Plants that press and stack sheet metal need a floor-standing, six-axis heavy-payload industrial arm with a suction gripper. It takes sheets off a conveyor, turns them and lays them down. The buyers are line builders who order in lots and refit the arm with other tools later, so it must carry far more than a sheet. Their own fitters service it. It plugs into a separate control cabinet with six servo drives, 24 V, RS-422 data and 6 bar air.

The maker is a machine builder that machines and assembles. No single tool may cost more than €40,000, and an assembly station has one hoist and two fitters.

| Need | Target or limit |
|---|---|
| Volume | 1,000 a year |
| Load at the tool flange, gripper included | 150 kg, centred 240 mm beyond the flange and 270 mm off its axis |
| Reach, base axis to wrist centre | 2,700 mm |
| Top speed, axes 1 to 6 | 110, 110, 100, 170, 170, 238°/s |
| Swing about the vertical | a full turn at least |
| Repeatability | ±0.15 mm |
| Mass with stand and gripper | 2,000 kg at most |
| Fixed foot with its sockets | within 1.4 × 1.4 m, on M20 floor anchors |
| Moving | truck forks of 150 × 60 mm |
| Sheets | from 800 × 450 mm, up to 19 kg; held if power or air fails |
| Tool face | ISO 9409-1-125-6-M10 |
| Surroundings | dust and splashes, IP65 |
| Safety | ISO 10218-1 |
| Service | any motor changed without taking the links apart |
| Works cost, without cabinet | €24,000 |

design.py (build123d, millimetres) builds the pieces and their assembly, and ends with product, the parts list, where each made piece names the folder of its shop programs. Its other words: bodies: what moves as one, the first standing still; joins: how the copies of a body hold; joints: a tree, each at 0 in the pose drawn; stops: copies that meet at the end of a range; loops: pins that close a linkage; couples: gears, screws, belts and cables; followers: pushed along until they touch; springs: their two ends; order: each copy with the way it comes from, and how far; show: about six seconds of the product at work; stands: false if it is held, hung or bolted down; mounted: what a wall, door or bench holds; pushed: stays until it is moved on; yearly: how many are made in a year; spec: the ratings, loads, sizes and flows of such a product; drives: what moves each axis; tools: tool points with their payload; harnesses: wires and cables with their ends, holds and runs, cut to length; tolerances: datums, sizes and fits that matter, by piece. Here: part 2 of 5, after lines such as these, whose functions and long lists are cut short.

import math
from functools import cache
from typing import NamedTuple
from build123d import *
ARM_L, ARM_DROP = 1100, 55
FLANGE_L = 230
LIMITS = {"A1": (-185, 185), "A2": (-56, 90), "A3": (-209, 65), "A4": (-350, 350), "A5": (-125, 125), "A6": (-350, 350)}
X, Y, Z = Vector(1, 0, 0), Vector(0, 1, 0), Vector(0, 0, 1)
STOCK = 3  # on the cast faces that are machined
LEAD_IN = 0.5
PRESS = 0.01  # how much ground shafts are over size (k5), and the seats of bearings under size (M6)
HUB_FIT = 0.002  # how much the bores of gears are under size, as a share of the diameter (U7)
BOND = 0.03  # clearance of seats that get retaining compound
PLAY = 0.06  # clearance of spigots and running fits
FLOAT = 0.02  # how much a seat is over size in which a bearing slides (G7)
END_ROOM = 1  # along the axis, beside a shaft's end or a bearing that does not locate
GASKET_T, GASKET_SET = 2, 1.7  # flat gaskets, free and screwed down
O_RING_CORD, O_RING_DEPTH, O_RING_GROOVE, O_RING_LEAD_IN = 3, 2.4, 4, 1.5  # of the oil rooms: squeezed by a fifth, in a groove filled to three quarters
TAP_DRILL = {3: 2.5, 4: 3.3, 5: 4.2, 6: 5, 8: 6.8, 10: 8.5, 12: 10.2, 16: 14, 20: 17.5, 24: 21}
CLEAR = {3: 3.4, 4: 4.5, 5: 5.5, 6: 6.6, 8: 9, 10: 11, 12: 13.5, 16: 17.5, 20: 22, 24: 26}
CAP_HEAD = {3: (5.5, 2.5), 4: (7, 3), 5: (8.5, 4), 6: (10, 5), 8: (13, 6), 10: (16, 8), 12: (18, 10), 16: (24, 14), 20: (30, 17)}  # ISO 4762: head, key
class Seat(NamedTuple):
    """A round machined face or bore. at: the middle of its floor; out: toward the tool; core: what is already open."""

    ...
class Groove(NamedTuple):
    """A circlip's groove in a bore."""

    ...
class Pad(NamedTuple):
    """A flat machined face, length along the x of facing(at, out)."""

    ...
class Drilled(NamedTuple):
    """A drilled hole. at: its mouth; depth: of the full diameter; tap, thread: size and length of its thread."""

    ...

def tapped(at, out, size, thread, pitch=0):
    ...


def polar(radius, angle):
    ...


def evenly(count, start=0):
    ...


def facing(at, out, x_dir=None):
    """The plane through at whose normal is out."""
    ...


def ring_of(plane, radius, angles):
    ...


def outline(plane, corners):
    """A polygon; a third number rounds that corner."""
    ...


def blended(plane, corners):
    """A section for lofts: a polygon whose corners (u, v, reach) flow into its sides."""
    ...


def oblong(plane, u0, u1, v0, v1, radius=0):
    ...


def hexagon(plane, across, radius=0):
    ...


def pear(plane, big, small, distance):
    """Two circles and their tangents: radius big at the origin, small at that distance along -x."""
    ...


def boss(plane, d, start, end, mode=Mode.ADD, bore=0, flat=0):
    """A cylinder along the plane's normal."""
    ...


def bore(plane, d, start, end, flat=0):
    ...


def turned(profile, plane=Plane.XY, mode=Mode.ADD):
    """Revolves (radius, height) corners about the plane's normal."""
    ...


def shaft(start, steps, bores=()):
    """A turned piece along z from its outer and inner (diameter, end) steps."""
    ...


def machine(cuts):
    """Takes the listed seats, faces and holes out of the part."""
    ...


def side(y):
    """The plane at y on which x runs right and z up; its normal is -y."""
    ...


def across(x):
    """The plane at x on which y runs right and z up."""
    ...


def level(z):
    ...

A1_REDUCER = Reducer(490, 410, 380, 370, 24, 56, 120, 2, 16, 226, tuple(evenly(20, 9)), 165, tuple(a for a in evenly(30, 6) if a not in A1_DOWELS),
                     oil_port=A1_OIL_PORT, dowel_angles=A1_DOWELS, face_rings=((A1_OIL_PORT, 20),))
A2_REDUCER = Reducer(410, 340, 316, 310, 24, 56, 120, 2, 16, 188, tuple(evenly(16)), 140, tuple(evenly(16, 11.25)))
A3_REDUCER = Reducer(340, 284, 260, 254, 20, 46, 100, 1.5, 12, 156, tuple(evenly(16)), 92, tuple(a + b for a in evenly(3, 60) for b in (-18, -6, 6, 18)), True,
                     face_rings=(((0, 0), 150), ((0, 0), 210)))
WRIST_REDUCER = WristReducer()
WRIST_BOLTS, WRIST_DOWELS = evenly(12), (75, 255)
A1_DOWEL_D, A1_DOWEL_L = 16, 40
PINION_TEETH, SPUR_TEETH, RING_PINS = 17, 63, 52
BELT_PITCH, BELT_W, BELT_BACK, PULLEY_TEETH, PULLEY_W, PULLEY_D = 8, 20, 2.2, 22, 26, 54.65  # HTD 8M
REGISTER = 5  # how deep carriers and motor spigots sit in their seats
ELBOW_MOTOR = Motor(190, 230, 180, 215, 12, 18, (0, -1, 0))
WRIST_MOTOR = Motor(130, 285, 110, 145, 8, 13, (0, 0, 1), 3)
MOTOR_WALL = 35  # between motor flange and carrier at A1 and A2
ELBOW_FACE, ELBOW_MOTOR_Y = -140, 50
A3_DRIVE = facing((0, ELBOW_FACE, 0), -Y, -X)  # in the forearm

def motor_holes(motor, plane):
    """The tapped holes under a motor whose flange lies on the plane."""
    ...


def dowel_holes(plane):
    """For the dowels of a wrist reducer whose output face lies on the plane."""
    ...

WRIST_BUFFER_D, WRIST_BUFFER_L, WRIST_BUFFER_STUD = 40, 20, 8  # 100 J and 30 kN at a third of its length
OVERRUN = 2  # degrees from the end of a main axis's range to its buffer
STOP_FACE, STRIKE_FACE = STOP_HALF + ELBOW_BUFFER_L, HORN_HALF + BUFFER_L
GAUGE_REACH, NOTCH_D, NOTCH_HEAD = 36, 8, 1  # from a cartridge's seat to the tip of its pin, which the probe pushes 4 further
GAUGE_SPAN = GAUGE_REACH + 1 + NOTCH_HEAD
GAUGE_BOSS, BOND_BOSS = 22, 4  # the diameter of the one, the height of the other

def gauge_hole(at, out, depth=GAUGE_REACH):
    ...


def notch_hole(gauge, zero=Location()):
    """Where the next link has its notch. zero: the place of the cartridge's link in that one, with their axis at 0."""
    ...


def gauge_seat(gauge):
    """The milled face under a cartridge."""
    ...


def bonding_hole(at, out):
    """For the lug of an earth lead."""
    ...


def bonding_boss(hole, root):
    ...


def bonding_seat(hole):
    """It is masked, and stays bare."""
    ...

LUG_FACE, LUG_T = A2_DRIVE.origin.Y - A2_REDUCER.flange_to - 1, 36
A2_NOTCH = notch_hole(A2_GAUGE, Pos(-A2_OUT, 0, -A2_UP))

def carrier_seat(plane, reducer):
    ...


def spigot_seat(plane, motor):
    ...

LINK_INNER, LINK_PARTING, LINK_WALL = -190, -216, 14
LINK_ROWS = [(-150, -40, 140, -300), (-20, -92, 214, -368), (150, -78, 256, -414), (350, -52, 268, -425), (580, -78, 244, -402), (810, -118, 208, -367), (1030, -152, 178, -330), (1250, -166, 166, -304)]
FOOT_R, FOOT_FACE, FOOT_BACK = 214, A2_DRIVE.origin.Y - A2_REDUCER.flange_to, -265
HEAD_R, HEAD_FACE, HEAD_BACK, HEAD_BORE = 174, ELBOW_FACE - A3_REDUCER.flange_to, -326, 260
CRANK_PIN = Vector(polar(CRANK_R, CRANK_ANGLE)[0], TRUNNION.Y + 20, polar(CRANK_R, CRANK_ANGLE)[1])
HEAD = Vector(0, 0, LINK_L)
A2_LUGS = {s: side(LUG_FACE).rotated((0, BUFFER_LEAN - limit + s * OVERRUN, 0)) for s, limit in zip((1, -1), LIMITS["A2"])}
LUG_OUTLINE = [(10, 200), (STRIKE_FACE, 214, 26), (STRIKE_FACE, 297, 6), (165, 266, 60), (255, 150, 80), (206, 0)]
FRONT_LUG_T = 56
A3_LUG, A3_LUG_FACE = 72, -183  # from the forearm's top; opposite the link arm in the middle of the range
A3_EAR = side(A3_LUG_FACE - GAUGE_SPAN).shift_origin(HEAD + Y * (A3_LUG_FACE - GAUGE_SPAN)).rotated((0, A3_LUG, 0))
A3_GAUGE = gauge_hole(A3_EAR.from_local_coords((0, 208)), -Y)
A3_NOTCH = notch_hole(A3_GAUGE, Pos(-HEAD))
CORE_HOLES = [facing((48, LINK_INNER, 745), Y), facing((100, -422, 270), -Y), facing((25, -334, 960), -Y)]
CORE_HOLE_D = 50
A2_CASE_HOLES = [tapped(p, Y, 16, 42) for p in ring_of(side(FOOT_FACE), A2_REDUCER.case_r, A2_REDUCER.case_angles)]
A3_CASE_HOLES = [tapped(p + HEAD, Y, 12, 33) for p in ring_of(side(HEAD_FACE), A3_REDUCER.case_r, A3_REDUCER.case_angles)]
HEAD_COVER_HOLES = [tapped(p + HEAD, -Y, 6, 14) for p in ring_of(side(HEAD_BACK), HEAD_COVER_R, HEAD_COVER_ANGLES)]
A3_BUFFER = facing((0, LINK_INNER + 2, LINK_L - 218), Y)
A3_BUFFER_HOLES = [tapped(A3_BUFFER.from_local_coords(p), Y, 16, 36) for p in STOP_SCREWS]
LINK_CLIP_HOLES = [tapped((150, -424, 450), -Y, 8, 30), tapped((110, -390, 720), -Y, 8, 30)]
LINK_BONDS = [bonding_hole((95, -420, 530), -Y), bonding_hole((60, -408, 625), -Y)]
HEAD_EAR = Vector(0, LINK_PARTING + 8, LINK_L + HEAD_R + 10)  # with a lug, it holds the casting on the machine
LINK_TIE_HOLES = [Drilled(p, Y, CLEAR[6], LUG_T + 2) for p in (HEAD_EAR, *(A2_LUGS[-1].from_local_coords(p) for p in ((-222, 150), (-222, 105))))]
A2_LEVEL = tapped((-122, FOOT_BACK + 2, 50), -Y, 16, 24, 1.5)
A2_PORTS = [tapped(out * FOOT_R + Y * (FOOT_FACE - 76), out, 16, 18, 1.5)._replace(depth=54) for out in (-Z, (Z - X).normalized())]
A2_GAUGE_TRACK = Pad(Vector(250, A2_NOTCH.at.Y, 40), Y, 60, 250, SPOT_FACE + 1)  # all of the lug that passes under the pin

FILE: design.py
LINK_CUTS = [
    Seat(Vector(0, FOOT_FACE, 0), Y, 2 * FOOT_R + 4, STOCK + 1, 320),
    Seat(Vector(0, FOOT_FACE - 70, 0), Y, A2_REDUCER.body, 70, 324, lead_in=70, chamfer=O_RING_LEAD_IN),
    Seat(HEAD + Y * HEAD_FACE, Y, 2 * HEAD_R + 4, STOCK + 1, 240),
    Seat(HEAD + Y * (HEAD_FACE - 60), Y, A3_REDUCER.body, 60, 248, lead_in=60, chamfer=O_RING_LEAD_IN),
    Seat(HEAD + Y * HEAD_BACK, -Y, 2 * HEAD_R + 4, STOCK + 1, 240),
    Seat(HEAD + Y * (HEAD_BACK + 20), -Y, HEAD_BORE, 20, 244, lead_in=20, chamfer=O_RING_LEAD_IN),
    Seat(CRANK_PIN, -Y, 76, STOCK + 1),
    Drilled(CRANK_PIN, -Y, 40, 60, reamed=True), tapped(CRANK_PIN + Y * 60, -Y, 10, 34),
    Pad(A3_BUFFER.origin, Y, 100, 86, STOCK + 1),
    *(Seat(plane.offset(-2).origin, plane.z_dir, CORE_HOLE_D + 10, 16, 40) for plane in CORE_HOLES),
    *(Seat(h.at, h.out, 40, STOCK + 1) for h in [*LINK_CLIP_HOLES, A2_LEVEL]),
    *A2_CASE_HOLES, *A3_CASE_HOLES, *HEAD_COVER_HOLES, *A3_BUFFER_HOLES, *LINK_CLIP_HOLES, *LINK_TIE_HOLES, A2_LEVEL, *A2_PORTS,
    A2_GAUGE_TRACK, A2_NOTCH, gauge_seat(A3_GAUGE), A3_GAUGE, *map(bonding_seat, LINK_BONDS), *LINK_BONDS,
]


def link_section(z, rear, front, outer, wall=0):
    """A rounded box section of the shank, with draft toward its outer face."""
    draft, inner, outer = (LINK_PARTING - outer) * math.tan(math.radians(3)), LINK_INNER - wall, outer + wall
    return blended(level(z), [(rear + wall + draft, outer, 44 - wall), (front - wall - draft, outer, 44 - wall), (front - wall, inner, 26 - wall), (rear + wall, inner, 26 - wall)])


@cache
def link_skin():
    with BuildPart() as link:
        loft([link_section(*row) for row in LINK_ROWS])
        turned([(0, FOOT_FACE + STOCK), (FOOT_R - 3, FOOT_FACE + STOCK), (FOOT_R, LINK_PARTING), (FOOT_R, LINK_PARTING - 3), (FOOT_R - 1, FOOT_BACK, 14), (0, FOOT_BACK)], facing((0, 0, 0), Y, -Z))
        turned([(0, HEAD_FACE + STOCK), (HEAD_R - 1, HEAD_FACE + STOCK), (HEAD_R, LINK_PARTING), (HEAD_R - 3, HEAD_BACK - STOCK, 24), (0, HEAD_BACK - STOCK)], facing(HEAD, Y, Z))
        for s, plane in A2_LUGS.items():
            extrude(outline(plane, [(s * u, *rest) for u, *rest in LUG_OUTLINE]), FRONT_LUG_T if s > 0 else LUG_T)
        for face in (LINK_INNER, A3_GAUGE.at.Y - STOCK):
            extrude(outline(A3_EAR.offset(A3_GAUGE.at.Y - LINK_PARTING), [(-28, 164), (28, 164), (18, 227, 14), (-18, 227, 14)]), LINK_PARTING - face, taper=2)
        boss(facing(HEAD_EAR - Z * 8, Y), 40, -16, 0)
        for hole in LINK_CLIP_HOLES:
            turned([(0, -20), (19, -20), (16, STOCK), (0, STOCK)], facing(hole.at, hole.out))
        for hole in LINK_BONDS:
            bonding_boss(hole, 18)
        extrude(oblong(A3_BUFFER.offset(-6), -44, 44, -39, 39, 8), 6 + STOCK, taper=3)
        turned([(0, FOOT_FACE + STOCK + 1), (167, FOOT_FACE + STOCK + 1), (164, FOOT_BACK + 20, 12), (0, FOOT_BACK + 20)], facing((0, 0, 0), Y), Mode.SUBTRACT)
        turned([(0, -70), (28, -70, 6), (30, -24), (28, STOCK), (0, STOCK)], facing(CRANK_PIN, -Y))
        turned([(0, HEAD_FACE + STOCK + 1), (127, HEAD_FACE + STOCK + 1), (125, LINK_PARTING), (127, HEAD_BACK - 14), (0, HEAD_BACK - 14)], facing(HEAD, Y), Mode.SUBTRACT)
    return link.part


@cache
def link_room():
    """The hollow of the shank, with the three prints that carry its core."""
    with BuildPart() as room:
        loft([link_section(*row, LINK_WALL) for row in LINK_ROWS])
        split(bisect_by=level(-125))
        bore(side(FOOT_FACE), 2 * FOOT_R - 30, 0, FOOT_FACE - FOOT_BACK - 6)
        bore(facing(HEAD, -Y), 2 * HEAD_R - 10, 0, 400)
        extrude(oblong(A3_BUFFER, -44, 44, -64, 39, 8), -52, mode=Mode.SUBTRACT)
        for plane in CORE_HOLES:
            boss(plane, CORE_HOLE_D, -40, 45)
    return room.part


def make_link_arm():
    with BuildPart() as link:
        add(link_skin())
        add(link_room(), mode=Mode.SUBTRACT)
        machine(LINK_CUTS)
    return link.part


# ---------------------------------------------------------------- forearm housing and wrist tube
ARM_REAR, ARM_FRONT, ARM_WALL = -250, 350, 11
MOTOR_PITCH = 152
# Rows along the housing: x, half width, bottom, top, corner radius
ARM_ROWS = [(ARM_REAR - STOCK, 76, -284, 174, 22), (-130, 96, -256, 170, 50), (0, 108, -218, 152, 70), (160, 114, -186, 104, 92), (ARM_FRONT - 20, 116, -171, 61, 112)]
JOINT_D, JOINT_R, JOINT_SPIGOT, JOINT_T = 256, 118, 190, 20
JOINT_ANGLES = evenly(16, 11.25)
BULKHEAD = -172  # the rear face of the shafts' bearing
SHAFT_LINE = facing((0, 0, -ARM_DROP), X)
WRIST_MOTOR_SEATS = {axis: facing((ARM_REAR, 0, -ARM_DROP + k * MOTOR_PITCH), X) for axis, k in (("A4", 1), ("A5", -1), ("A6", 0))}
ELBOW_MOTOR_SEAT = A3_DRIVE.offset(ELBOW_FACE - ELBOW_MOTOR_Y)
ELBOW_MOTOR_HOLES = motor_holes(ELBOW_MOTOR, ELBOW_MOTOR_SEAT)
WRIST_MOTOR_HOLES = [hole for seat in WRIST_MOTOR_SEATS.values() for hole in motor_holes(WRIST_MOTOR, seat)]
# A jack screw draws each outer motor's belt taut and stays against its flange
JACK_L, JACK_W, JACK_H, JACK_AT, JACK_SCREW_L = 50, 12, 14, 72, 20
JACKS = [facing((ARM_REAR, 0, s * JACK_AT - ARM_DROP), -X, Y * -s) for s in (1, -1)]
JACK_FEET = [(-16, 0), (16, 0)]
JACK_HOLES = [tapped(jack.from_local_coords(p), -X, 5, 13)._replace(depth=20) for jack in JACKS for p in JACK_FEET]
MOTOR_WASHER_D, MOTOR_WASHER_T = 21, 4  # they bridge the slots, and press on the flange with 115 MPa
TAIL_SEAT = 15  # the depth of the middle motor's seat, which also takes the plate of the A5 tube's tail bearing
ARM_BONDS = [bonding_hole((ARM_REAR, 50, MOTOR_PITCH / 2 - ARM_DROP), -X)._replace(depth=20)]
A3_CARRIER_HOLES = [tapped(p, -Y, 12, 33) for p in ring_of(A3_DRIVE, A3_REDUCER.carrier_r, A3_REDUCER.carrier_angles)]
JOINT_HOLES = [tapped(p, X, 10, 23) for p in ring_of(SHAFT_LINE.offset(ARM_FRONT), JOINT_R, JOINT_ANGLES)]
VALVE_PAD = facing((230, 130, -45), Y)
VALVE_PAD_SCREWS = [(-60, 0), (60, 0)]
VALVE_PAD_HOLES = [tapped(VALVE_PAD.from_local_coords(p), Y, 8, 16) for p in VALVE_PAD_SCREWS]
ARM_CLIP_HOLES = [tapped((250, -30, 96), Z, 8, 16), tapped((-90, 20, 178), Z, 8, 15)]
ARM_SPARE_HOLES = [tapped((x, y, -176), Y, 8, 10) for x, y in ((-30, 114), (-130, 105))]
A3_LUG_HALF = 180 - (LIMITS["A3"][1] - LIMITS["A3"][0]) / 2 - OVERRUN  # degrees from the lug's middle to the stop block's as they meet
# Cast ears, with the stop lug, locate the casting and bolt it down in all four set-ups
ARM_EAR = 24
ARM_EARS = [Vector(-200, 0, 184), Vector(-226, 0, -293), Vector(260, 0, -188)]
ARM_TIE_HOLES = [*(Drilled(ear + out * ARM_EAR / 2, out, CLEAR[6], ARM_EAR + 2) for out, ears in ((Y, ARM_EARS), (X, ARM_EARS[:2])) for ear in ears), Drilled(Vector(233, -160, 80), X, CLEAR[6], 66)]
ARM_CUTS = [
    Pad(Vector(ARM_REAR, 0, -ARM_DROP), -X, 170, 480, STOCK + 1),
    *(Seat(WRIST_MOTOR_SEATS[axis].origin + X * 20, -X, WRIST_MOTOR.spigot + 2 * WRIST_MOTOR.slide, 20, 100, lead_in=20) for axis in ("A4", "A5")),
    Seat(WRIST_MOTOR_SEATS["A6"].origin + X * TAIL_SEAT, -X, WRIST_MOTOR.spigot, TAIL_SEAT, 100, lead_in=TAIL_SEAT),
    Seat(Vector(BULKHEAD + 18, 0, -ARM_DROP), -X, 62 - PRESS, 18, 52),  # the pulleys pass through it; the bearing is a push fit, and floats once the arm is warm
    Seat(Vector(ARM_FRONT, 0, -ARM_DROP), X, JOINT_D + 10, STOCK + 1, 170),
    Seat(Vector(ARM_FRONT - 10, 0, -ARM_DROP), X, JOINT_SPIGOT, 10, 176, lead_in=10),
    carrier_seat(A3_DRIVE, A3_REDUCER),
    Seat(ELBOW_MOTOR_SEAT.origin, Y, 256, STOCK + 1, 60),
    spigot_seat(ELBOW_MOTOR_SEAT, ELBOW_MOTOR),
    Pad(VALVE_PAD.origin, Y, 170, 70, STOCK + 1),
    Pad(Vector(213, A3_LUG_FACE, 75), -Y, 116, 200, STOCK + 1),  # the stop lug's face, which carries the notch and passes under the pin
    *JACK_HOLES, *ARM_BONDS,
    *ELBOW_MOTOR_HOLES, *WRIST_MOTOR_HOLES, *A3_CARRIER_HOLES, *JOINT_HOLES, *VALVE_PAD_HOLES, *ARM_CLIP_HOLES, *ARM_SPARE_HOLES, *ARM_TIE_HOLES, A3_NOTCH,
]


def arm_loft(wall=0):
    loft([blended(across(x), [(y * (half - wall), z, corner - wall) for y, z in ((-1, bottom + wall), (1, bottom + wall), (1, top - wall), (-1, top - wall))]) for x, half, bottom, top, corner in ARM_ROWS])


@cache
def arm_room():
    """The hollow for belts and shafts, with the prints through the motor holes and the front."""
    with BuildPart() as room:
        arm_loft(ARM_WALL)
        split(bisect_by=across(ARM_REAR + 18))
        split(bisect_by=across(ARM_FRONT - 34), keep=Keep.BOTTOM)
        bore(facing((0, 0, 0), Y), 280, 32, 200)
        bore(facing((0, 0, 0), -Y), 220, 94, 200)
        extrude(oblong(across(BULKHEAD), -150, 150, -ARM_DROP - 50, -ARM_DROP + 50), 18, mode=Mode.SUBTRACT)
        turned([(0, -5), (28, -5), (28, 12), (37, 19), (0, 19)], SHAFT_LINE.offset(BULKHEAD))
        boss(SHAFT_LINE, JOINT_SPIGOT - 10, ARM_FRONT - 40, ARM_FRONT + 30)
        for seat in WRIST_MOTOR_SEATS.values():
            boss(seat, WRIST_MOTOR.spigot - 2 * STOCK, -30, 25)
        boss(facing((0, 0, 0), Y), 64, ELBOW_FACE - 30, ELBOW_MOTOR_Y + 20)
    return room.part


@cache
def cast_forearm():
    with BuildPart() as arm:
        arm_loft()
        turned([(0, 60), (150, 60), (140, REGISTER - ELBOW_FACE, 4), (0, REGISTER - ELBOW_FACE)], facing((0, 0, 0), -Y))
        turned([(0, 20), (146, 20), (142, 114, 6), (0, 114)], facing((0, 0, 0), Y))
        turned([(0, ARM_FRONT - 60), (108, ARM_FRONT - 60), (JOINT_D / 2, ARM_FRONT - 36, 8), (JOINT_D / 2, ARM_FRONT + STOCK), (0, ARM_FRONT + STOCK)], SHAFT_LINE)
        extrude(oblong(VALVE_PAD.offset(-40), -80, 80, -30, 30, 14), 40 + STOCK, taper=3)
        lug = side(-80).rotated((0, A3_LUG, 0))
        heel, toe = (Vector(-STOP_FACE, r).rotate(Axis.Z, -A3_LUG_HALF) for r in (172, 248))
        extrude(outline(lug, [(-70, 110), (70, 110), (toe.X - 2, toe.Y - 2, 8), (2 - toe.X, toe.Y - 2, 8)]), 40)
        extrude(oblong(lug, -36, 36, 120, 200), 60)
        extrude(outline(lug.offset(2), [(-heel.X, heel.Y, 6), (heel.X, heel.Y, 6), (toe.X, toe.Y, 4), (-toe.X, toe.Y, 4)]), STOCK - 82 - A3_LUG_FACE)
        for hole in ARM_CLIP_HOLES + ARM_SPARE_HOLES:
            turned([(0, -32), (20, -32), (16, 0), (0, 0)], facing(hole.at, hole.out))
        for ear in ARM_EARS:
            extrude(oblong(facing(ear, Z * ear.Z).offset(11), -ARM_EAR / 2, ARM_EAR / 2, -ARM_EAR / 2, ARM_EAR / 2, 4), -28)
        add(arm_room(), mode=Mode.SUBTRACT)
        turned([(0, ELBOW_MOTOR_Y + STOCK), (129, ELBOW_MOTOR_Y + STOCK), (131, 130), (0, 130)], facing((0, 0, 0), Y), Mode.SUBTRACT)
    return arm.part


def make_forearm():
    with BuildPart() as arm:
        add(cast_forearm())
        machine(ARM_CUTS)
    return arm.part


JACK_CUTS = [tapped((0, JACK_W / 2, JACK_H / 2), Y, 6, JACK_W + 2), *(Drilled(Vector(x, y, JACK_H), Z, CLEAR[5], JACK_H) for x, y in JACK_FEET)]


def make_jack_block():
    with BuildPart() as block:
        extrude(oblong(Plane.XY, -JACK_L / 2, JACK_L / 2, -JACK_W / 2, JACK_W / 2), JACK_H)
        machine(JACK_CUTS)
    return block.part


BODY_REAR = -292  # from the wrist centre
TUBE_L = ARM_L - ARM_FRONT + BODY_REAR - WRIST_REDUCER.length
TUBE_D, TUBE_WALL, TUBE_SPIGOT_L = (216, 196), (9, 13), 8
A4_CASE_HOLES = [tapped(p, Z, 8, 22) for p in ring_of(level(TUBE_L), WRIST_REDUCER.case_r, WRIST_BOLTS)]
TUBE_CLIP_HOLE = tapped((*polar(112, 20), TUBE_L - 90), Vector(*polar(1, 20)), 8, 20)
TUBE_CUTS = [
    Seat(Vector(0, 0, TUBE_L), Z, TUBE_D[1] + 14, STOCK + 1, 130),
    Seat(Vector(0, 0, TUBE_L - REGISTER), Z, WRIST_REDUCER.body, REGISTER, 136, lead_in=REGISTER),
    *(Drilled(p, -Z, CLEAR[10], JOINT_T + 1) for p in ring_of(Plane.XY, JOINT_R, JOINT_ANGLES)),
    *A4_CASE_HOLES, TUBE_CLIP_HOLE,
]


def tube_shell(stock):
    """The wrist's input housing along z, with that much stock on the face and spigot that meet the forearm."""
    rear, front, spigot = TUBE_D[0] / 2, TUBE_D[1] / 2, (JOINT_SPIGOT - PLAY) / 2 + stock
    turned([
        (85, -TUBE_SPIGOT_L - stock), (spigot - LEAD_IN, -TUBE_SPIGOT_L - stock), (spigot, LEAD_IN - TUBE_SPIGOT_L - stock), (spigot, -stock), (JOINT_D / 2, -stock), (JOINT_D / 2, JOINT_T), (rear, JOINT_T),
        (front, TUBE_L - 70), (front, TUBE_L + STOCK), (72, TUBE_L + STOCK), (72, TUBE_L - 26, 4), (front - TUBE_WALL[1], TUBE_L - 60, 20), (rear - TUBE_WALL[0], 50, 20), (85, 20, 10),
    ])
    turned([(0, -18), (19, -18), (16, 0), (0, 0)], facing(TUBE_CLIP_HOLE.at, TUBE_CLIP_HOLE.out))


@cache
def cast_wrist_tube():
    with BuildPart() as tube:
        tube_shell(STOCK)
    return tube.part


def make_wrist_tube():
    with BuildPart() as tube:
        tube_shell(0)
        machine(TUBE_CUTS)
    return tube.part


# ---------------------------------------------------------------- holders of the A4 and A6 gauge cartridges
HOLDER_T, HOLDER_W, HOLDER_TOE, HOLDER_LIP, HOLDER_ARC = 5, 66, 74, 12, WRIST_REDUCER.body + 2
HOLDERS = {"A4": (9, 128, 38), "A6": (6, 118, 64)}  # the first of its two case screws, and the radius and height of the cartridge's seat
HOLDER_SCREWS = [polar(WRIST_REDUCER.case_r, s * WRIST_BOLTS[1] / 2) for s in (-1, 1)]


def holder_place(axis):
    """On the flange of that axis's reducer."""
    return Pos(0, 0, WRIST_REDUCER.flange_t) * Rot(0, 0, WRIST_BOLTS[HOLDERS[axis][0]] + WRIST_BOLTS[1] / 2)


def holder_gauge(axis):
    _, radius, height = HOLDERS[axis]
    return gauge_hole((radius, 0, height), X, HOLDER_T + 3)


def make_gauge_holder(axis):
    _, radius, height = HOLDERS[axis]
    t, top = HOLDER_T, height + HOLDER_LIP
    with BuildPart() as holder:
        extrude(outline(Plane.XZ, [(HOLDER_TOE, 0), (radius, 0, 2 * t), (radius, top), (radius - t, top), (radius - t, t, t), (HOLDER_TOE, t)]), HOLDER_W / 2, both=True)
        bore(Plane.XY, HOLDER_ARC, 0, t)
        with Locations(*HOLDER_SCREWS):
            Hole(CLEAR[8] / 2)
        machine([holder_gauge(axis)])
    return holder.part


# ---------------------------------------------------------------- wrist body, its covers, and the swing housing
A5_CROSS, A6_CROSS = -232, -192  # the side shafts behind the wrist centre
CHEEK_IN, CHEEK_FLOOR, CHEEK_FACE, COVER_H, COVER_WALL = 78, 96, 124, 26, 4
CHEEK_R, CHEEK_TAIL, CHEEK_RIM = 112, 56, 14
CHEEK_OUT = CHEEK_FACE + GASKET_SET
BEARING_D, BEARING_W, BEARING_AT = 62, 17, 43  # 6305, behind each mitre gear
NOSE_BEARING_D, NOSE_BEARING_W = 28, 8  # 6001, at the end of the A6 shaft
NOSE_END = A6_CROSS + BEARING_AT + NOSE_BEARING_W
GEAR_ROOM, GEAR_HUB, SEAL_W = 58, 40, 7  # each gear passes through its seal's seat, and the seal runs on its hub
SHIM_BORE, SHIM_T = 50, 1  # the bearing's abutment, chosen at assembly to set the mesh
SHIM_AT = BEARING_AT - SHIM_T
CIRCLIP_D, CIRCLIP_T, CIRCLIP_GROOVE = 65, 2, 2.15  # DIN 472 62 x 2
SIDE_BEARING_AT = (BEARING_AT, 73)
SLEEVE_D, SLEEVE_R, SLEEVE_ANGLES = 80, 52, evenly(6, 30)
A5_DRIVE = facing((0, CHEEK_FLOOR + WRIST_REDUCER.flange_t, 0), -Y)
A5_FACE = A5_DRIVE.origin.Y - WRIST_REDUCER.length
SWING_SIDE, SWING_R, TOOL_FLANGE_T = -76, 72, 24
SWING_FRONT = FLANGE_L - TOOL_FLANGE_T - WRIST_REDUCER.length
CHEEK_SCREWS = [*(polar(CHEEK_R - 7, a) for a in (-104, -52, 0, 52, 104)), (-135, 74.7), (-135, -74.7), *((A5_CROSS + x, y) for x, y in (polar(CHEEK_TAIL - 7, a) for a in (104, 180, 256)))]
CHEEK_HOLES = [tapped((x, s * CHEEK_FACE, z), Y * s, 5, 12) for s in (1, -1) for x, z in CHEEK_SCREWS]
A4_CARRIER_HOLES = [tapped(p, -X, 8, 22) for p in ring_of(across(BODY_REAR), WRIST_REDUCER.carrier_r, WRIST_BOLTS)]
A5_CASE_HOLES = [tapped(p, Y, 8, 21) for p in ring_of(side(CHEEK_FLOOR), WRIST_REDUCER.case_r, WRIST_BOLTS)]
SLEEVE_HOLES = [tapped(p, -Y, 6, 20) for p in ring_of(side(-CHEEK_FLOOR), SLEEVE_R, SLEEVE_ANGLES)]
# Each cheek's belt is one tooth longer than its pulleys need, and a toothed roller of their size lifts one run from inside
ROLLER_THROW, ROLLER_GRIP = 5, 40
ROLLER_LIFT = {cross: math.sqrt((BELT_PITCH - cross) ** 2 - cross**2) / 2 for cross in (A5_CROSS, A6_CROSS)}
ROLLER_HOLES = [tapped((cross / 2 + ROLLER_THROW, s * CHEEK_FLOOR, -s * ROLLER_LIFT[cross]), Y * s, 6, 12) for s, cross in ((1, A5_CROSS), (-1, A6_CROSS))]
BODY_PORTS = [tapped((-212, 0, s * 62), Z * s, 16, 16, 1.5)._replace(depth=32) for s in (1, -1)]  # oil filler and drain
A4_DOWEL_HOLES = dowel_holes(across(BODY_REAR))
BODY_TIE_HOLES = [Drilled(Vector(-186, s * (CHEEK_FLOOR + STOCK), z), Y * s, CLEAR[8], CHEEK_FLOOR + STOCK + 2) for s in (1, -1) for z in (-46, 46)]  # they hold it on the machine
A4_NOTCH = notch_hole(holder_gauge("A4"), across(BODY_REAR - WRIST_REDUCER.length).location * holder_place("A4"))
# The notch of A5 is a pin through the cheek, whose collar seats on a milled face outside; it stands proud, so the gauge clears the cast face by 4
A5_GAUGE = gauge_hole((0, GAUGE_SPAN + 2 - CHEEK_IN, 88), Y)
A5_NOTCH = notch_hole(A5_GAUGE)
NOTCH_PIN_SEAT = Seat(Vector(0, -CHEEK_FLOOR, A5_NOTCH.at.Z), -Y, 15, STOCK + 1)
A5_BUFFER_HOLES = [tapped((94, 0, s * 76), Z * s, WRIST_BUFFER_STUD, 14) for s in (1, -1)]
A5_MEETS, A5_RELIEF = LIMITS["A5"][1] + 1, LIMITS["A5"][1] + 5  # where a buffer meets the fork's nose, and how far the fork is relieved
SIDE_SHAFTS = [facing((A5_CROSS, 0, 0), Y, -X), facing((A6_CROSS, 0, 0), -Y, X)]
BODY_CUTS = [
    *(Pad(Vector(-88, s * CHEEK_FACE, 0), Y * s, 420, 240, STOCK + 1) for s in (1, -1)),
    Seat(Vector(0, CHEEK_FLOOR, 0), Y, WRIST_REDUCER.flange + 2, STOCK + 1, 146),
    Seat(Vector(0, CHEEK_IN - 1, 0), Y, WRIST_REDUCER.body, 19, 146, lead_in=19),
    Seat(Vector(0, -CHEEK_FLOOR, 0), -Y, 124, STOCK + 1, 70),
    Seat(Vector(0, 1 - CHEEK_IN, 0), -Y, SLEEVE_D + 4, 19, 70, lead_in=19),
    Seat(Vector(BODY_REAR, 0, 0), -X, WRIST_REDUCER.carrier, 3, lead_in=3),
    Seat(Vector(A5_CROSS + 15, 0, 0), -X, GEAR_ROOM, A5_CROSS + 15 - BODY_REAR, lead_in=SHIM_AT + 15),
    Seat(Vector(A5_CROSS - SHIM_AT, 0, 0), -X, BEARING_D - PRESS, BEARING_W + SHIM_T, GEAR_ROOM, lead_in=BEARING_W + SHIM_T),
    *(cut for plane in SIDE_SHAFTS for cut in (
        Seat(plane.offset(SHIM_AT).origin, plane.z_dir, BEARING_D - PRESS, 57, 48, lead_in=57),
        Seat(plane.offset(SHIM_AT - 12).origin, plane.z_dir, GEAR_ROOM, 12, 48, lead_in=12),
        Groove(plane.offset(SIDE_BEARING_AT[1] + BEARING_W).origin, plane.z_dir, CIRCLIP_D, CIRCLIP_GROOVE))),
    Seat(X * NOSE_END, -X, NOSE_BEARING_D + BOND, NOSE_BEARING_W + 1),
    Seat(X * (NOSE_END + 1), -X, 24, 1),
    *(Seat(hole.at, hole.out, 28, STOCK + 1) for hole in ROLLER_HOLES),
    *ROLLER_HOLES, *CHEEK_HOLES, *A4_CARRIER_HOLES, *A5_CASE_HOLES, *SLEEVE_HOLES, *BODY_PORTS, *BODY_TIE_HOLES, *A4_DOWEL_HOLES, A4_NOTCH,
    NOTCH_PIN_SEAT, Drilled(NOTCH_PIN_SEAT.at, -Y, NOTCH_D, CHEEK_FLOOR - CHEEK_IN + 2, reamed=True),
]


@cache
def body_room():
    """The room of the four mitre gears, with its prints through the side bores."""
    with BuildPart() as room:
        half = [(A5_CROSS - 33, 33, 14), (A6_CROSS + 27, 33, 6), (A6_CROSS + BEARING_AT, 16, 2)]
        extrude(outline(side(33), half + [(x, -z, radius) for x, z, radius in half[::-1]]), 66)
        for plane in SIDE_SHAFTS:
            boss(plane, GEAR_ROOM - 2 * STOCK, 0, CHEEK_FLOOR + 20)
    return room.part

@cache
def cast_wrist_body():
    with BuildPart() as body:
        extrude(oblong(side(CHEEK_FLOOR), BODY_REAR + 6, -134, -62, 62, 58), 2 * CHEEK_FLOOR)
        turned([(0, -3), (76, -3, 3), (80, 30, 40), (56, 70), (0, 70)], across(BODY_REAR))
        for s in (1, -1):
            cheek = facing((0, 0, 0), Y * s)
            loft([pear(cheek.offset(y), CHEEK_R - less, CHEEK_TAIL - less, -A5_CROSS) for y, less in ((CHEEK_IN, 12), (CHEEK_FLOOR, 1), (CHEEK_FACE + STOCK, 0))], ruled=True)
            extrude(pear(cheek.offset(CHEEK_FLOOR + STOCK), CHEEK_R - CHEEK_RIM, CHEEK_TAIL - CHEEK_RIM, -A5_CROSS), 40, mode=Mode.SUBTRACT)
            bore(cheek, (WRIST_REDUCER.body if s > 0 else SLEEVE_D + 4) - 2 * STOCK, 60, 110)
        # The finger that carries the notch of A4, and the nose that the buffers of A5 meet
        extrude(outline(facing(A4_NOTCH.at, X.cross(A4_NOTCH.out)), [(-10, -10), (10, -10), (10, -20), (50, -20), (30, 0, 10), (-10, 0, 3)]), 8, both=True)
        face = A5_BUFFER_HOLES[0].at + Z * WRIST_BUFFER_L
        heel, tip = (face + X * 30).rotate(Axis.Y, -A5_MEETS), -face.Z / math.sin(math.radians(A5_MEETS))
        extrude(outline(Plane.XZ, [(heel.X, heel.Z), (tip, 0, 2), (heel.X, -heel.Z)]), 26, both=True)
        # Room for the A6 reducer's flange at both ends of A5's range
        for s in (1, -1):
            bore(facing((0, 0, 0), X.rotate(Axis.Y, s * A5_RELIEF)), WRIST_REDUCER.flange + 2, 115, 260)
        add(body_room(), mode=Mode.SUBTRACT)
    return body.part


def make_wrist_body():
    with BuildPart() as body:
        add(cast_wrist_body())
        machine(BODY_CUTS)
    return body.part


WRIST_COVER_LIP = 7
WRIST_COVER_CUTS = [Pad(Vector(-88, 0, 0), -Z, 420, 240, STOCK + 1), *(Drilled(Vector(x, y, 0), -Z, CLEAR[5], WRIST_COVER_LIP + 3) for x, y in CHEEK_SCREWS), *(Seat(Vector(x, y, WRIST_COVER_LIP), Z, 15, COVER_H - WRIST_COVER_LIP) for x, y in CHEEK_SCREWS)]


@cache
def cast_wrist_cover():
    with BuildPart() as cover:
        extrude(pear(level(-STOCK), CHEEK_R, CHEEK_TAIL, -A5_CROSS), COVER_H + STOCK, taper=3)
        fillet(cover.faces().sort_by(Axis.Z)[-1].edges(), 19)
        extrude(pear(level(-STOCK), CHEEK_R - CHEEK_RIM - 2, CHEEK_TAIL - CHEEK_RIM - 2, -A5_CROSS), COVER_H + STOCK - COVER_WALL, taper=3, mode=Mode.SUBTRACT)
        fillet(cover.faces().filter_by(Axis.Z).sort_by(Axis.Z)[1].edges(), 5)
    return cover.part


def make_wrist_cover():
    with BuildPart() as cover:
        add(cast_wrist_cover())
        machine(WRIST_COVER_CUTS)
    return cover.part


def make_wrist_gasket():
    with BuildPart() as gasket:
        extrude(pear(Plane.XY, CHEEK_R - 0.5, CHEEK_TAIL - 0.5, -A5_CROSS), GASKET_T)
        extrude(pear(Plane.XY, CHEEK_R - CHEEK_RIM, CHEEK_TAIL - CHEEK_RIM, -A5_CROSS), GASKET_T, mode=Mode.SUBTRACT)
        with Locations(*CHEEK_SCREWS):
            Hole(CLEAR[5] / 2)
    return gasket.part


A5_CARRIER_HOLES = [tapped(p, Y, 8, 22) for p in ring_of(side(A5_FACE), WRIST_REDUCER.carrier_r, [a + 15 for a in WRIST_BOLTS[1:-1]])]
A6_CASE_HOLES = [tapped(p, X, 8, 25) for p in ring_of(across(SWING_FRONT), WRIST_REDUCER.case_r, WRIST_BOLTS)]
SWING_SHAFTS = [facing((0, 0, 0), -Y, X), facing((0, 0, 0), X, -Y)]
SWING_PORTS = [tapped((12, -8, s * SWING_R), Z * s, 16, 16, 1.5)._replace(depth=50) for s in (1, -1)]  # oil filler and drain
A5_DOWEL_HOLES = dowel_holes(Plane(A5_DRIVE.offset(WRIST_REDUCER.length).location * Rot(0, 0, 15)))
SWING_CUTS = [
    Seat(Vector(SWING_FRONT, 0, 0), X, WRIST_REDUCER.flange + 10, STOCK + 1, 110),
    Seat(Vector(SWING_FRONT - REGISTER, 0, 0), X, WRIST_REDUCER.body, REGISTER, 110, lead_in=REGISTER),
    Seat(Vector(0, A5_FACE, 0), Y, WRIST_REDUCER.carrier, 3, lead_in=3),
    Seat(Vector(0, SWING_SIDE + 10, 0), -Y, 100 - PRESS, 10, 52, lead_in=10),
    Seat(Vector(0, SWING_SIDE + 11, 0), -Y, 92, 1, 52),
    *(cut for plane in SWING_SHAFTS for cut in (
        Seat(plane.offset(SHIM_AT).origin, plane.z_dir, BEARING_D - PRESS, 26, 48),
        Seat(plane.offset(SHIM_AT - 26).origin, plane.z_dir, GEAR_ROOM, 26, 48, lead_in=26),
        Groove(plane.offset(BEARING_AT + BEARING_W).origin, plane.z_dir, CIRCLIP_D, CIRCLIP_GROOVE))),
    *A5_CARRIER_HOLES, *A6_CASE_HOLES, *SWING_PORTS, *A5_DOWEL_HOLES, *A5_BUFFER_HOLES, gauge_seat(A5_GAUGE), A5_GAUGE,
]


@cache
def swing_room():
    """The room of the last mitre pair, with its prints."""
    with BuildPart() as room:
        turned([(0, -33), (34, -33, 6), (34, 33, 3), (0, 33)], SWING_SHAFTS[0])
        boss(SWING_SHAFTS[0], GEAR_ROOM - 2 * STOCK, 0, 100)
        turned([(0, 0), (GEAR_ROOM / 2 - STOCK, 0), (GEAR_ROOM / 2 - STOCK, 66), (36, 66, 4), (38, 90, 20), (64, 125, 20), (66, SWING_FRONT + 25), (0, SWING_FRONT + 25)], Plane.YZ)
    return room.part


@cache
def cast_swing_housing():
    with BuildPart() as housing:
        extrude(outline(side(A5_FACE + 3), [(-SWING_R, -SWING_R, SWING_R - 1), (100, -SWING_R), (100, SWING_R), (-SWING_R, SWING_R, SWING_R - 1)]), A5_FACE + 3 - SWING_SIDE)
        fillet([edge for edge in housing.faces().sort_by(Axis.Y)[0].edges() if edge.center().X < 99], 16)
        turned([(0, -100), (110, -100), (110, 40, 60), (68, 100), (0, 100)], Plane.YZ, Mode.INTERSECT)
        turned([(0, 81), (70, 81, 6), (76, 116, 4), (WRIST_REDUCER.flange / 2, 122, 3), (WRIST_REDUCER.flange / 2, SWING_FRONT + STOCK), (0, SWING_FRONT + STOCK)], Plane.YZ)
        boss(side(SWING_SIDE + 5), 2 * A5_NOTCH.at.Z + 16, 0, 6, Mode.SUBTRACT, bore=2 * A5_NOTCH.at.Z - 16)  # the way of the notch pin
        extrude(outline(side(A5_GAUGE.at.Y - 1), [(-24, 52), (24, 52), (13, A5_GAUGE.at.Z + 13, 11), (-13, A5_GAUGE.at.Z + 13, 11)]), 29)
        boss(facing(A5_GAUGE.at, Y), GAUGE_BOSS, -2, STOCK)
        for hole in A5_BUFFER_HOLES:
            boss(facing(hole.at, hole.out), WRIST_BUFFER_D, -16, 0)
        add(swing_room(), mode=Mode.SUBTRACT)
    return housing.part


def make_swing_housing():
    with BuildPart() as housing:
        add(cast_swing_housing())
        machine(SWING_CUTS)
    return housing.part


# ---------------------------------------------------------------- bought motors
SPLINE_MODULE, SPLINE_TEETH, SPLINE_SPAN = 1.25, 20, (-70, -45)  # in the motors' hollow shafts
SPLINE_TIP_ROOM = 0.25  # the splines bear on their flanks, and the tips stay that much clear
PINION_SEAT, PINION_SEAT_FROM = 40, -22
FLATS = {12: 4.5, 25: 11, 40: 18.5}  # from the axis to the driving flat in each size of hub
SOCKET_STAND, SOCKET_NOSE = 24, 30


def shaft_flat(d):
    return FLATS[d] - 0.02


def teeth(plane, module, count, backlash):
    """An involute gear of 20 degrees, with a tooth toward +x."""
    pitch_r = module * count / 2
    base, root, tip = pitch_r * math.cos(math.radians(20)), pitch_r - 1.25 * module, pitch_r + module

    def half(radius):
        rolled = math.acos(min(base / radius, 1))
        return math.degrees((math.pi * module / 2 - backlash) / (2 * pitch_r) + math.tan(math.radians(20)) - math.radians(20) - math.tan(rolled) + rolled)

    low = max(base, root)
    radii = sorted({root, *(low + (tip - low) * k / 3 for k in range(4))})
    return outline(plane, [polar(r, a + s * half(r)) for a in evenly(count) for s in (-1, 1) for r in radii[::-s]])


def motor_zones(motor):
    """Where the windings begin, and where the stator's, the brake's and the resolver's housings end."""
    return -motor.lug - 4, round(-0.6 * motor.length), round(-0.92 * motor.length), -motor.length


def make_motor(motor):
    front, stator, brake, cap = motor_zones(motor)
    half, lugs = motor.square / 2, [polar(motor.circle / 2, a) for a in evenly(4, 45)]
    with BuildPart() as housing:
        with BuildSketch():
            RectangleRounded(motor.square, motor.square, motor.square / 6)
            with Locations(*lugs):
                if motor.slide:
                    SlotCenterToCenter(2 * motor.slide, CLEAR[motor.screw], rotation=90, mode=Mode.SUBTRACT)
                else:
                    Circle(CLEAR[motor.screw] / 2, mode=Mode.SUBTRACT)
        extrude(amount=-motor.lug)
        for start, end, width in ((-motor.lug, stator, motor.square - 6), (stator, brake, motor.square - 20)):
            with BuildSketch(level(start)):
                Rectangle(width, width)
                diagonal = motor.circle - (MOTOR_WASHER_D + 2 * motor.slide if motor.slide else CAP_HEAD[motor.screw][0] + 3)
                Rectangle(diagonal, diagonal, rotation=45, mode=Mode.INTERSECT)
            extrude(amount=end - start)
        chamfer(housing.faces().sort_by(Axis.Z)[0].edges(), 4)
        turned([(0, brake), (0.62 * half, brake), (0.58 * half, cap + 3, 5), (12, cap + 3), (12, cap), (0, cap)])
        with Locations(level(cap + 2)), PolarLocations(0.42 * half, 4):
            Cylinder(4, 4)
        boss(Plane.XY, motor.spigot - PLAY, 0, REGISTER - 1)
        turned([(0, REGISTER), (26 + PLAY / 2, REGISTER), (26 + PLAY / 2, front), (half - 12, front), (half - 12, stator + 4), (half - 20, stator + 4), (half - 20, brake + 12), (26, brake + 12), (26, cap + 8), (0, cap + 8)], mode=Mode.SUBTRACT)
    return housing.part


def make_stator(motor):
    front, stator, _, _ = motor_zones(motor)
    outer, inner = motor.square / 2 - 12, motor.square / 4 + 1
    with BuildPart() as part:
        turned([(inner, front - 18), (inner + 3, front - 18), (inner + 3, front, 6), (outer - 4, front, 6), (outer - 4, front - 18), (outer, front - 18), (outer, stator + 4), (inner, stator + 4)])
    return part.part


def make_brake(motor):
    _, stator, brake, _ = motor_zones(motor)
    with BuildPart() as part:
        boss(Plane.XY, motor.square - 40, brake + 12, stator - 8, bore=20 + PLAY)
    return part.part


def make_resolver(motor):
    _, _, brake, cap = motor_zones(motor)
    with BuildPart() as part:
        boss(Plane.XY, 52, cap + 8, brake + 10, bore=20.6)
    return part.part


def make_rotor(motor):
    front, stator, _, cap = motor_zones(motor)
    with BuildPart() as rotor:
        shaft(cap + 9, [(20, stator - 7.7), (52, stator + 6), (motor.square / 2, front - 0.3), (52, REGISTER - 1)])
        bore(Plane.XY, PINION_SEAT, PINION_SEAT_FROM, REGISTER)
        bore(Plane.XY, 30, SPLINE_SPAN[1], 0)
        extrude(teeth(level(SPLINE_SPAN[1]), SPLINE_MODULE, SPLINE_TEETH, -0.06), SPLINE_SPAN[0] - SPLINE_SPAN[1] - 2, mode=Mode.SUBTRACT)
        bore(Plane.XY, SPLINE_MODULE * (SPLINE_TEETH - 2), SPLINE_SPAN[0] - 2, SPLINE_SPAN[1])
    return rotor.part


def motor_sockets(motor):
    """Where the power and the resolver socket stand on a motor: z out of its side, x the way their plugs come out."""
    spots = [(-17, -0.82), (17, -0.82)] if motor.plug_way[2] else [(0, -0.68), (0, -0.83)]
    return [facing((motor.square / 2 - 10, y, round(z * motor.length)), X, motor.plug_way).location for y, z in spots]


def make_motor_socket():
    """An angled M23 receptacle."""
    with BuildPart() as socket:
        extrude(oblong(Plane.XY, -14, 14, -14, 14, 3), 4)
        boss(Plane.XY, 21, 4, SOCKET_STAND)
        turned([(0, -14), (12, -14, 6), (12, 16), (13, 16), (13, SOCKET_NOSE), (0, SOCKET_NOSE)], facing((0, 0, SOCKET_STAND), X))
    return socket.part


# ---------------------------------------------------------------- bought reducers
SPUR_W, MAIN_BEARING_AT, LIP_GRIP = 12, 32, 0.4


def crank_r(reducer):
    return reducer.module * (PINION_TEETH + SPUR_TEETH) / 2


def crank_places(reducer):
    """The three crankshafts, each turned so that its spur gear meshes with the pinion."""
    return [Pos(*polar(crank_r(reducer), a)) * Rot(0, 0, a * (1 + PINION_TEETH / SPUR_TEETH)) for a in evenly(3)]


def carrier_holes(r):
    return [Drilled(p, -Z, CLEAR[r.screw], r.length) if r.through_bolts else Drilled(p, -Z, TAP_DRILL[r.screw], 26, r.screw, 24) for p in ring_of(Plane.XY, r.carrier_r, r.carrier_angles)]


def case_ring(r):
    """The root diameter and the height of the O-ring's groove in the spigot of the case."""
    return r.body - 2 * O_RING_DEPTH, r.flange_to + 8


def make_reducer_case(r):
    body, seat = (r.body - PLAY) / 2, r.bearing / 2
    with BuildPart() as case:
        turned([(r.carrier / 2 + 6, 8), (body, 8), (body, r.flange_from), (r.flange / 2, r.flange_from), (r.flange / 2, r.flange_to), (body, r.flange_to), (body, r.length - 1), (body - 1, r.length),
                (seat, r.length), (seat, r.length - 20), (seat - 6, r.length - 20), (seat - 6, MAIN_BEARING_AT + 20), (seat, MAIN_BEARING_AT + 20), (seat, MAIN_BEARING_AT - 1), (r.carrier / 2 + 6, MAIN_BEARING_AT - 1)])
        with Locations(*(polar(r.case_r, a) for a in r.case_angles)):
            Hole(CLEAR[r.screw] / 2)
        root, z = case_ring(r)
        boss(level(z), r.body, -O_RING_GROOVE / 2, O_RING_GROOVE / 2, Mode.SUBTRACT, bore=root)
    return case.part


def make_case_ring(r):
    return make_o_ring(math.floor(case_ring(r)[0]), O_RING_CORD)


def make_reducer_carrier(r):
    face, seat = (r.carrier - PLAY) / 2, (r.bearing - PLAY) / 2 - 20
    with BuildPart() as carrier:
        turned([(31, 0), (face - 1, 0), (face, 1), (face, MAIN_BEARING_AT - 2), (seat + 8, MAIN_BEARING_AT - 2), (seat + 8, MAIN_BEARING_AT), (seat, MAIN_BEARING_AT),
                (seat, MAIN_BEARING_AT + 20), (seat + 13, MAIN_BEARING_AT + 20), (seat + 13, r.length - 20), (seat, r.length - 20), (seat, r.length), (22, r.length), (22, 7), (31, 7)])
        for angle in evenly(3):
            turned([(0, 29), (15, 29), (15, 48), (20, 48), (20, r.length - 22), (15, r.length - 22), (15, r.length), (0, r.length)], facing(polar(crank_r(r), angle), Z), Mode.SUBTRACT)
        machine(carrier_holes(r) + [Drilled(p, -Z, A1_DOWEL_D, A1_DOWEL_L / 2) for p in ring_of(Plane.XY, r.carrier_r, r.dowel_angles)])
        for centre, d in r.face_rings:
            boss(facing(centre, Z), d + O_RING_CORD + O_RING_GROOVE, 0, O_RING_DEPTH, Mode.SUBTRACT, bore=d + O_RING_CORD - O_RING_GROOVE)
        if r.oil_port:
            bore(facing(r.oil_port, Z), 10, 0, r.length)
    return carrier.part


def make_crankshaft(r):
    with BuildPart() as crank:
        shaft(30, [(30 - PLAY, 48.1), (39, r.length - 22.1), (30 - PLAY, r.length + SPUR_W + 4)])
        extrude(teeth(level(r.length + 1), r.module, SPUR_TEETH, 0.2), SPUR_W)
    return crank.part


def make_ring(inner, outer, width):
    """A bearing ring, bush, washer or circlip, standing on z = 0."""
    with BuildPart() as ring:
        boss(Plane.XY, outer, 0, width, bore=inner)
    return ring.part


def make_outer_ring(inner, outer, width):
    """A sealed ball bearing's outer ring with its balls and shields, round an inner ring of that diameter."""
    lip = outer / 2 - (outer - inner) / 5
    with BuildPart() as ring:
        turned([((inner + PLAY) / 2, 0.3), (lip, 0.3), (lip, 0), (outer / 2, 0), (outer / 2, width), (lip, width), (lip, width - 0.3), ((inner + PLAY) / 2, width - 0.3)])
    return ring.part


def make_circlip(groove, thickness):
    with BuildPart() as clip:
        boss(Plane.XY, groove, 0, thickness, bore=groove - 10)
        extrude(oblong(Plane.XY, 0, groove, -7, 7), thickness, mode=Mode.SUBTRACT)
    return clip.part


def make_lip_seal(inner, outer, width):
    with BuildPart() as seal:
        turned([(inner / 2 + 1, 0), (outer / 2, 0), (outer / 2, width), (outer / 2 - 2, width), (outer / 2 - 2, 2), (inner / 2 + 2.5, 2), (inner / 2 + 2.5, width - 1), (inner / 2 - LIP_GRIP, width - 1), (inner / 2 - LIP_GRIP, width - 3)])
    return seal.part


def make_wrist_case():
    r = WRIST_REDUCER
    body, inner = (r.body - PLAY) / 2, r.carrier / 2
    with BuildPart() as case:
        turned([(inner, -r.pilot), (body, -r.pilot), (body, 0), (r.flange / 2, 0), (r.flange / 2, r.flange_t), (body, r.flange_t), (body, r.length - 8), (body - 2, r.length - 6), (inner, r.length - 6), (inner, 46), (inner + 8, 46), (inner + 8, 30), (inner, 30)])
        with PolarLocations(r.case_r, len(WRIST_BOLTS)):
            Hole(CLEAR[8] / 2)
    return case.part


A6_CARRIER_HOLES = [tapped(p, Z, 8, 16) for p in ring_of(level(WRIST_REDUCER.length), WRIST_REDUCER.carrier_r, WRIST_BOLTS)]
WRIST_BOLT_SEAT = 21  # the depth of the carriers' counterbores


def make_wrist_carrier(through_bolts):
    r = WRIST_REDUCER
    outer, inner = (r.carrier - PLAY) / 2, r.hub / 2
    with BuildPart() as carrier:
        turned([(inner, 0), (outer, 0), (outer, 30.05), (outer + 8, 30.05), (outer + 8, 45.95), (outer, 45.95), (outer, r.length - LEAD_IN), (outer - LEAD_IN, r.length), (inner, r.length), (inner, 44), (inner + 9, 44), (inner + 9, 20), (inner, 20)])
        if through_bolts:
            with Locations(facing((0, 0, 0), -Z)), PolarLocations(r.carrier_r, len(WRIST_BOLTS)):
                CounterBoreHole(CLEAR[8] / 2, 7, WRIST_BOLT_SEAT)
            machine([hole._replace(out=Z) for hole in dowel_holes(level(r.length))])
        else:
            machine(A6_CARRIER_HOLES)
    return carrier.part


def make_wrist_input():
    r = WRIST_REDUCER
    with BuildPart() as hub:
        shaft(2, [(r.hub - PLAY, 20.05), (r.hub + 17, 43.95), (r.hub - PLAY, r.length - 4)])
        bore(Plane.XY, 40, 0, r.length, FLATS[40])
    return hub.part


# ---------------------------------------------------------------- bought belts, pulleys and mitre gears
MITRE_MODULE, MITRE_TEETH, MITRE_NOSE = 3, 18, 18
NOSE_SEAL_D = 26  # the recess in a gear's nose; on the A5 tube it takes the A6 shaft's seal
WRIST_PULLEY_AT = 119
ARM_PULLEY_AT = {"A5": ARM_REAR + 20, "A4": ARM_REAR + 48}


def pulley_hole(seat):
    """For the set screw, from a tooth gap to the flat."""
    return tapped((PULLEY_D / 2 - 3, 0, PULLEY_W / 2), X, 4, PULLEY_D / 2 - 3 - FLATS[seat])


def pulley_teeth(plane):
    with BuildSketch(plane) as section:
        Circle(PULLEY_D / 2)
        with PolarLocations(PULLEY_D / 2 - 1, PULLEY_TEETH):
            Circle(2.6, mode=Mode.SUBTRACT)
    return section.sketch


def make_pulley(seat, flanged=True):
    with BuildPart() as pulley:
        extrude(pulley_teeth(Plane.XY), PULLEY_W)
        for start in (0, PULLEY_W - 2) if flanged else ():
            boss(Plane.XY, 60, start, start + 2)
        bore(Plane.XY, seat, 0, PULLEY_W, FLATS[seat])
        machine([pulley_hole(seat)])
    return pulley.part


def make_tension_roller():
    start = WRIST_PULLEY_AT + 1 - CHEEK_FLOOR
    with BuildPart() as roller:
        extrude(hexagon(Plane.XY, 22), start)
        extrude(pulley_teeth(facing((ROLLER_THROW, 0, start), Z)), PULLEY_W - 2)
        bore(Plane.XY, CLEAR[6], 0, ROLLER_GRIP)
        bore(Plane.XY, 11, ROLLER_GRIP, ROLLER_GRIP + 10)
    return roller.part


def make_belt(centres, lift=0):
    """Round a pulley at the origin, one on +x and, if there is one, a roller that far off their middle; with teeth along its straight runs."""
    wheels = [Vector(0, 0), Vector(centres, 0)] + [Vector(centres / 2, lift)] * bool(lift)
    runs = [(a, b, (b - a).normalized().cross(Z)) for a, b in zip(wheels, wheels[1:] + wheels[:1])]
    with BuildPart() as belt:
        with BuildSketch(level((PULLEY_W - BELT_W) / 2)):
            for r, mode in ((PULLEY_D / 2 + BELT_BACK, Mode.ADD), (PULLEY_D / 2, Mode.SUBTRACT)):
                with BuildLine():
                    for (a, b, out), (_, _, onward) in zip(runs, runs[1:] + runs[:1]):
                        Line(a + out * r, b + out * r)
                        TangentArc(b + out * r, b + onward * r, tangent=b - a)
                make_face(mode=mode)
            for a, b, out in runs:
                middle = Pos((a + b) / 2 + out * (PULLEY_D / 2 - 0.8)) * Rot(0, 0, math.degrees(math.atan2(out.Y, out.X)))
                with Locations(middle), GridLocations(0, BELT_PITCH, 1, (round((b - a).length) - 28) // BELT_PITCH):
                    Circle(2.5)
        extrude(amount=BELT_W)
    return belt.part


def make_mitre_gear(seat):
    """The pitch cone's apex is the origin, and the hub's back lies at BEARING_AT. A tooth points to +x."""
    cone = MITRE_MODULE * MITRE_TEETH / math.sqrt(2)
    flank = [(-1.2, 6.0), (-0.5, 5.7), (0, 4.65), (0.5, 3.3), (1, 1.7)]  # height in modules, half the tooth's angle
    rays = [polar(math.tan(math.pi / 4 + math.atan(h * MITRE_MODULE / cone)), a + s * half) for a in evenly(MITRE_TEETH) for s in (-1, 1) for h, half in flank[::-s]]
    with BuildPart() as gear:
        loft([outline(level(z), [(u * z, v * z) for u, v in rays]) for z in (MITRE_NOSE - 1, 31)], ruled=True)
        turned([(0, MITRE_NOSE + 2), (18, MITRE_NOSE + 2), (20, MITRE_NOSE), (28.5, MITRE_NOSE), (28.5, 25.5), (24, 30), (0, 30)], mode=Mode.INTERSECT)
        hub, abutment = {12: (15, 8), 25: (GEAR_HUB / 2, 16.5)}[seat]
        turned([(0, 30), (hub, 30), (hub, BEARING_AT - 2), (abutment, BEARING_AT - 1), (abutment, BEARING_AT), (0, BEARING_AT)])
        if seat == 25:
            bore(Plane.XY, NOSE_SEAL_D, 0, GEAR_END + SEAL_W)
        bore(Plane.XY, seat * (1 - HUB_FIT), 0, BEARING_AT, FLATS[seat])
    return gear.part


# ---------------------------------------------------------------- turned pieces of the drives
class Turned(NamedTuple):
    """A piece along z: its outer and inner (diameter, end) steps, and its driving flats (diameter, from, to)."""

    start: float
    steps: list
    bores: list = ()
    flats: list = ()


SPLINE_END = [(SPLINE_MODULE * (SPLINE_TEETH + 2) - 2 * SPLINE_TIP_ROOM, SPLINE_SPAN[1]), (21, PINION_SEAT_FROM)]  # with the run-out for the hob


def pinion_blank(reducer, wall):
    """Spline, ground seat for rotor and seal, shank, and teeth. z = 0 is the motor's flange."""
    return Turned(SPLINE_SPAN[0], [
        *SPLINE_END, (PINION_SEAT - BOND, wall + 12),
        (reducer.module * (PINION_TEETH - 3), wall + reducer.length), (reducer.module * (PINION_TEETH + 2), wall + reducer.length + SPUR_W + 4)])


D12, D25, D40 = 12 + PRESS, 25 + PRESS, 40 + PRESS
PULLEY_END, GEAR_END = WRIST_PULLEY_AT + PULLEY_W, MITRE_NOSE + 2
GEAR_FLAT, PULLEY_FLAT = (25, GEAR_END, BEARING_AT), (25, WRIST_PULLEY_AT, PULLEY_END)
A4_SHAFT_L = ARM_L + BODY_REAR - 4 - ARM_PULLEY_AT["A4"]
A5_TAIL, TAIL_BEARING_W = ARM_REAR + 6, 12
A5_SHAFT_L = ARM_L + A5_CROSS - GEAR_END - SEAL_W - 1 - A5_TAIL
COUPLING_FROM, COUPLING_TO = SPLINE_SPAN[0] + 2, -28  # the sleeve slides in the A6 motor's spline, 4 mm off its floor
A6_SHAFT_L = ARM_L + NOSE_END - ARM_REAR - COUPLING_FROM

MAIN_PINION = pinion_blank(A1_REDUCER, MOTOR_WALL)
ELBOW_PINION = pinion_blank(A3_REDUCER, ELBOW_MOTOR_Y - ELBOW_FACE)
PINION_BACKLASH = 0.1
# The belts pull on bearings in the forearm. Between the nested shafts, which turn at up to 8,100 rpm against each other, sealed ball bearings
# only keep them from whirling: their outer rings are bonded in, and the shafts slide through the inner ones
STEADY_SEAT, STEADY_W = 180, 4
SHAFT_TAPER, TAPER_L, RAMP_ANGLE = 0.8, 2, 30  # the lead-in at each end, and the run-out of the rear flat, over which seal and bearings slide
A5_GEAR_SEAT, A6_GEAR_SEAT = A5_SHAFT_L - BEARING_AT + GEAR_END + SEAL_W + 1, A6_SHAFT_L - NOSE_BEARING_W - BEARING_AT + GEAR_END
A4_SHAFT = Turned(0, [(D40, A4_SHAFT_L - 64), (40 - BOND, A4_SHAFT_L)], [(32, STEADY_SEAT), (31, A4_SHAFT_L)], [(40, 0, PULLEY_W), (40, A4_SHAFT_L - 60, A4_SHAFT_L)])
A5_SHAFT = Turned(0, [(25 - BOND, A5_GEAR_SEAT - BEARING_W), (D25, A5_SHAFT_L)], [(18, A5_SHAFT_L)], [(25, 0, ARM_PULLEY_AT["A5"] + PULLEY_W - A5_TAIL), (25, A5_GEAR_SEAT, A5_SHAFT_L)])
SHAFT_STEADIES_AT = [A5_TAIL + (A5_GEAR_SEAT - BEARING_W) * k / 3 - STEADY_W for k in (1, 2, 3)]  # all behind the gear and its bearing, whose fits close the tube's bore
A6_SHAFT = Turned(0, [(12 - BOND, A6_GEAR_SEAT), (D12, A6_SHAFT_L)], (), [(12, 0, COUPLING_TO - COUPLING_FROM), (12, A6_GEAR_SEAT, A6_SHAFT_L)])
# The middle motor's spigot keeps this plate in its seat, and a recess clears that motor's shaft; its windows take a puller, and the belts' tension is measured through them.
# The A5 tube is located at its gear, so the tail bearing's outer ring slides in the greased bore as the forearm warms
TAIL_RECESS_D = 56
TAIL_PLATE = Turned(REGISTER - 1, [(WRIST_MOTOR.spigot + PRESS, TAIL_SEAT), (60, TAIL_SEAT + 3)], [(TAIL_RECESS_D, REGISTER - 1 + END_ROOM), (47 + FLOAT, TAIL_SEAT + 3)])
TAIL_PLATE_CUTS = [Drilled(p, Z, 18, TAIL_SEAT) for p in ring_of(level(TAIL_SEAT), 41, evenly(4, 45))]
MOTOR_STUB = Turned(SPLINE_SPAN[0], [*SPLINE_END, (PINION_SEAT - BOND, 20), (D25, 48 + PULLEY_W)], (), [(25, 20, 48 + PULLEY_W)])
COUPLING = Turned(COUPLING_FROM, [(SPLINE_END[0][0], COUPLING_TO)], [(12, COUPLING_TO)])
SET_SCREW_L = 4
COUPLING_HOLE = tapped((SPLINE_END[0][0] / 2, 0, COUPLING_TO - 8), X, 4, 10)  # for a set screw on the shaft's flat
SIDE_SHAFT = Turned(GEAR_END, [(D25, BEARING_AT + BEARING_W), (33, SIDE_BEARING_AT[1]), (D25, PULLEY_END)], (), [GEAR_FLAT, PULLEY_FLAT])
PIVOT_BEARING_AT = 92
PIVOT_SHAFT = Turned(GEAR_END, [(D25, BEARING_AT + BEARING_W), (32, PIVOT_BEARING_AT), (D25, PULLEY_END)], (), [GEAR_FLAT, PULLEY_FLAT])
A5_INPUT_SHAFT = Turned(A5_FACE + 4, [(40 - BOND, WRIST_PULLEY_AT), (D25, PULLEY_END)], (), [(40, A5_FACE + 4, A5_FACE + 64), PULLEY_FLAT])
A6_INPUT_SHAFT = Turned(GEAR_END, [(D25, BEARING_AT + BEARING_W), (33, SWING_FRONT - 6), (D40, SWING_FRONT + 50)], (), [GEAR_FLAT, (40, SWING_FRONT + 2, SWING_FRONT + 50)])
SLEEVE_FLANGE = CHEEK_FLOOR + 12
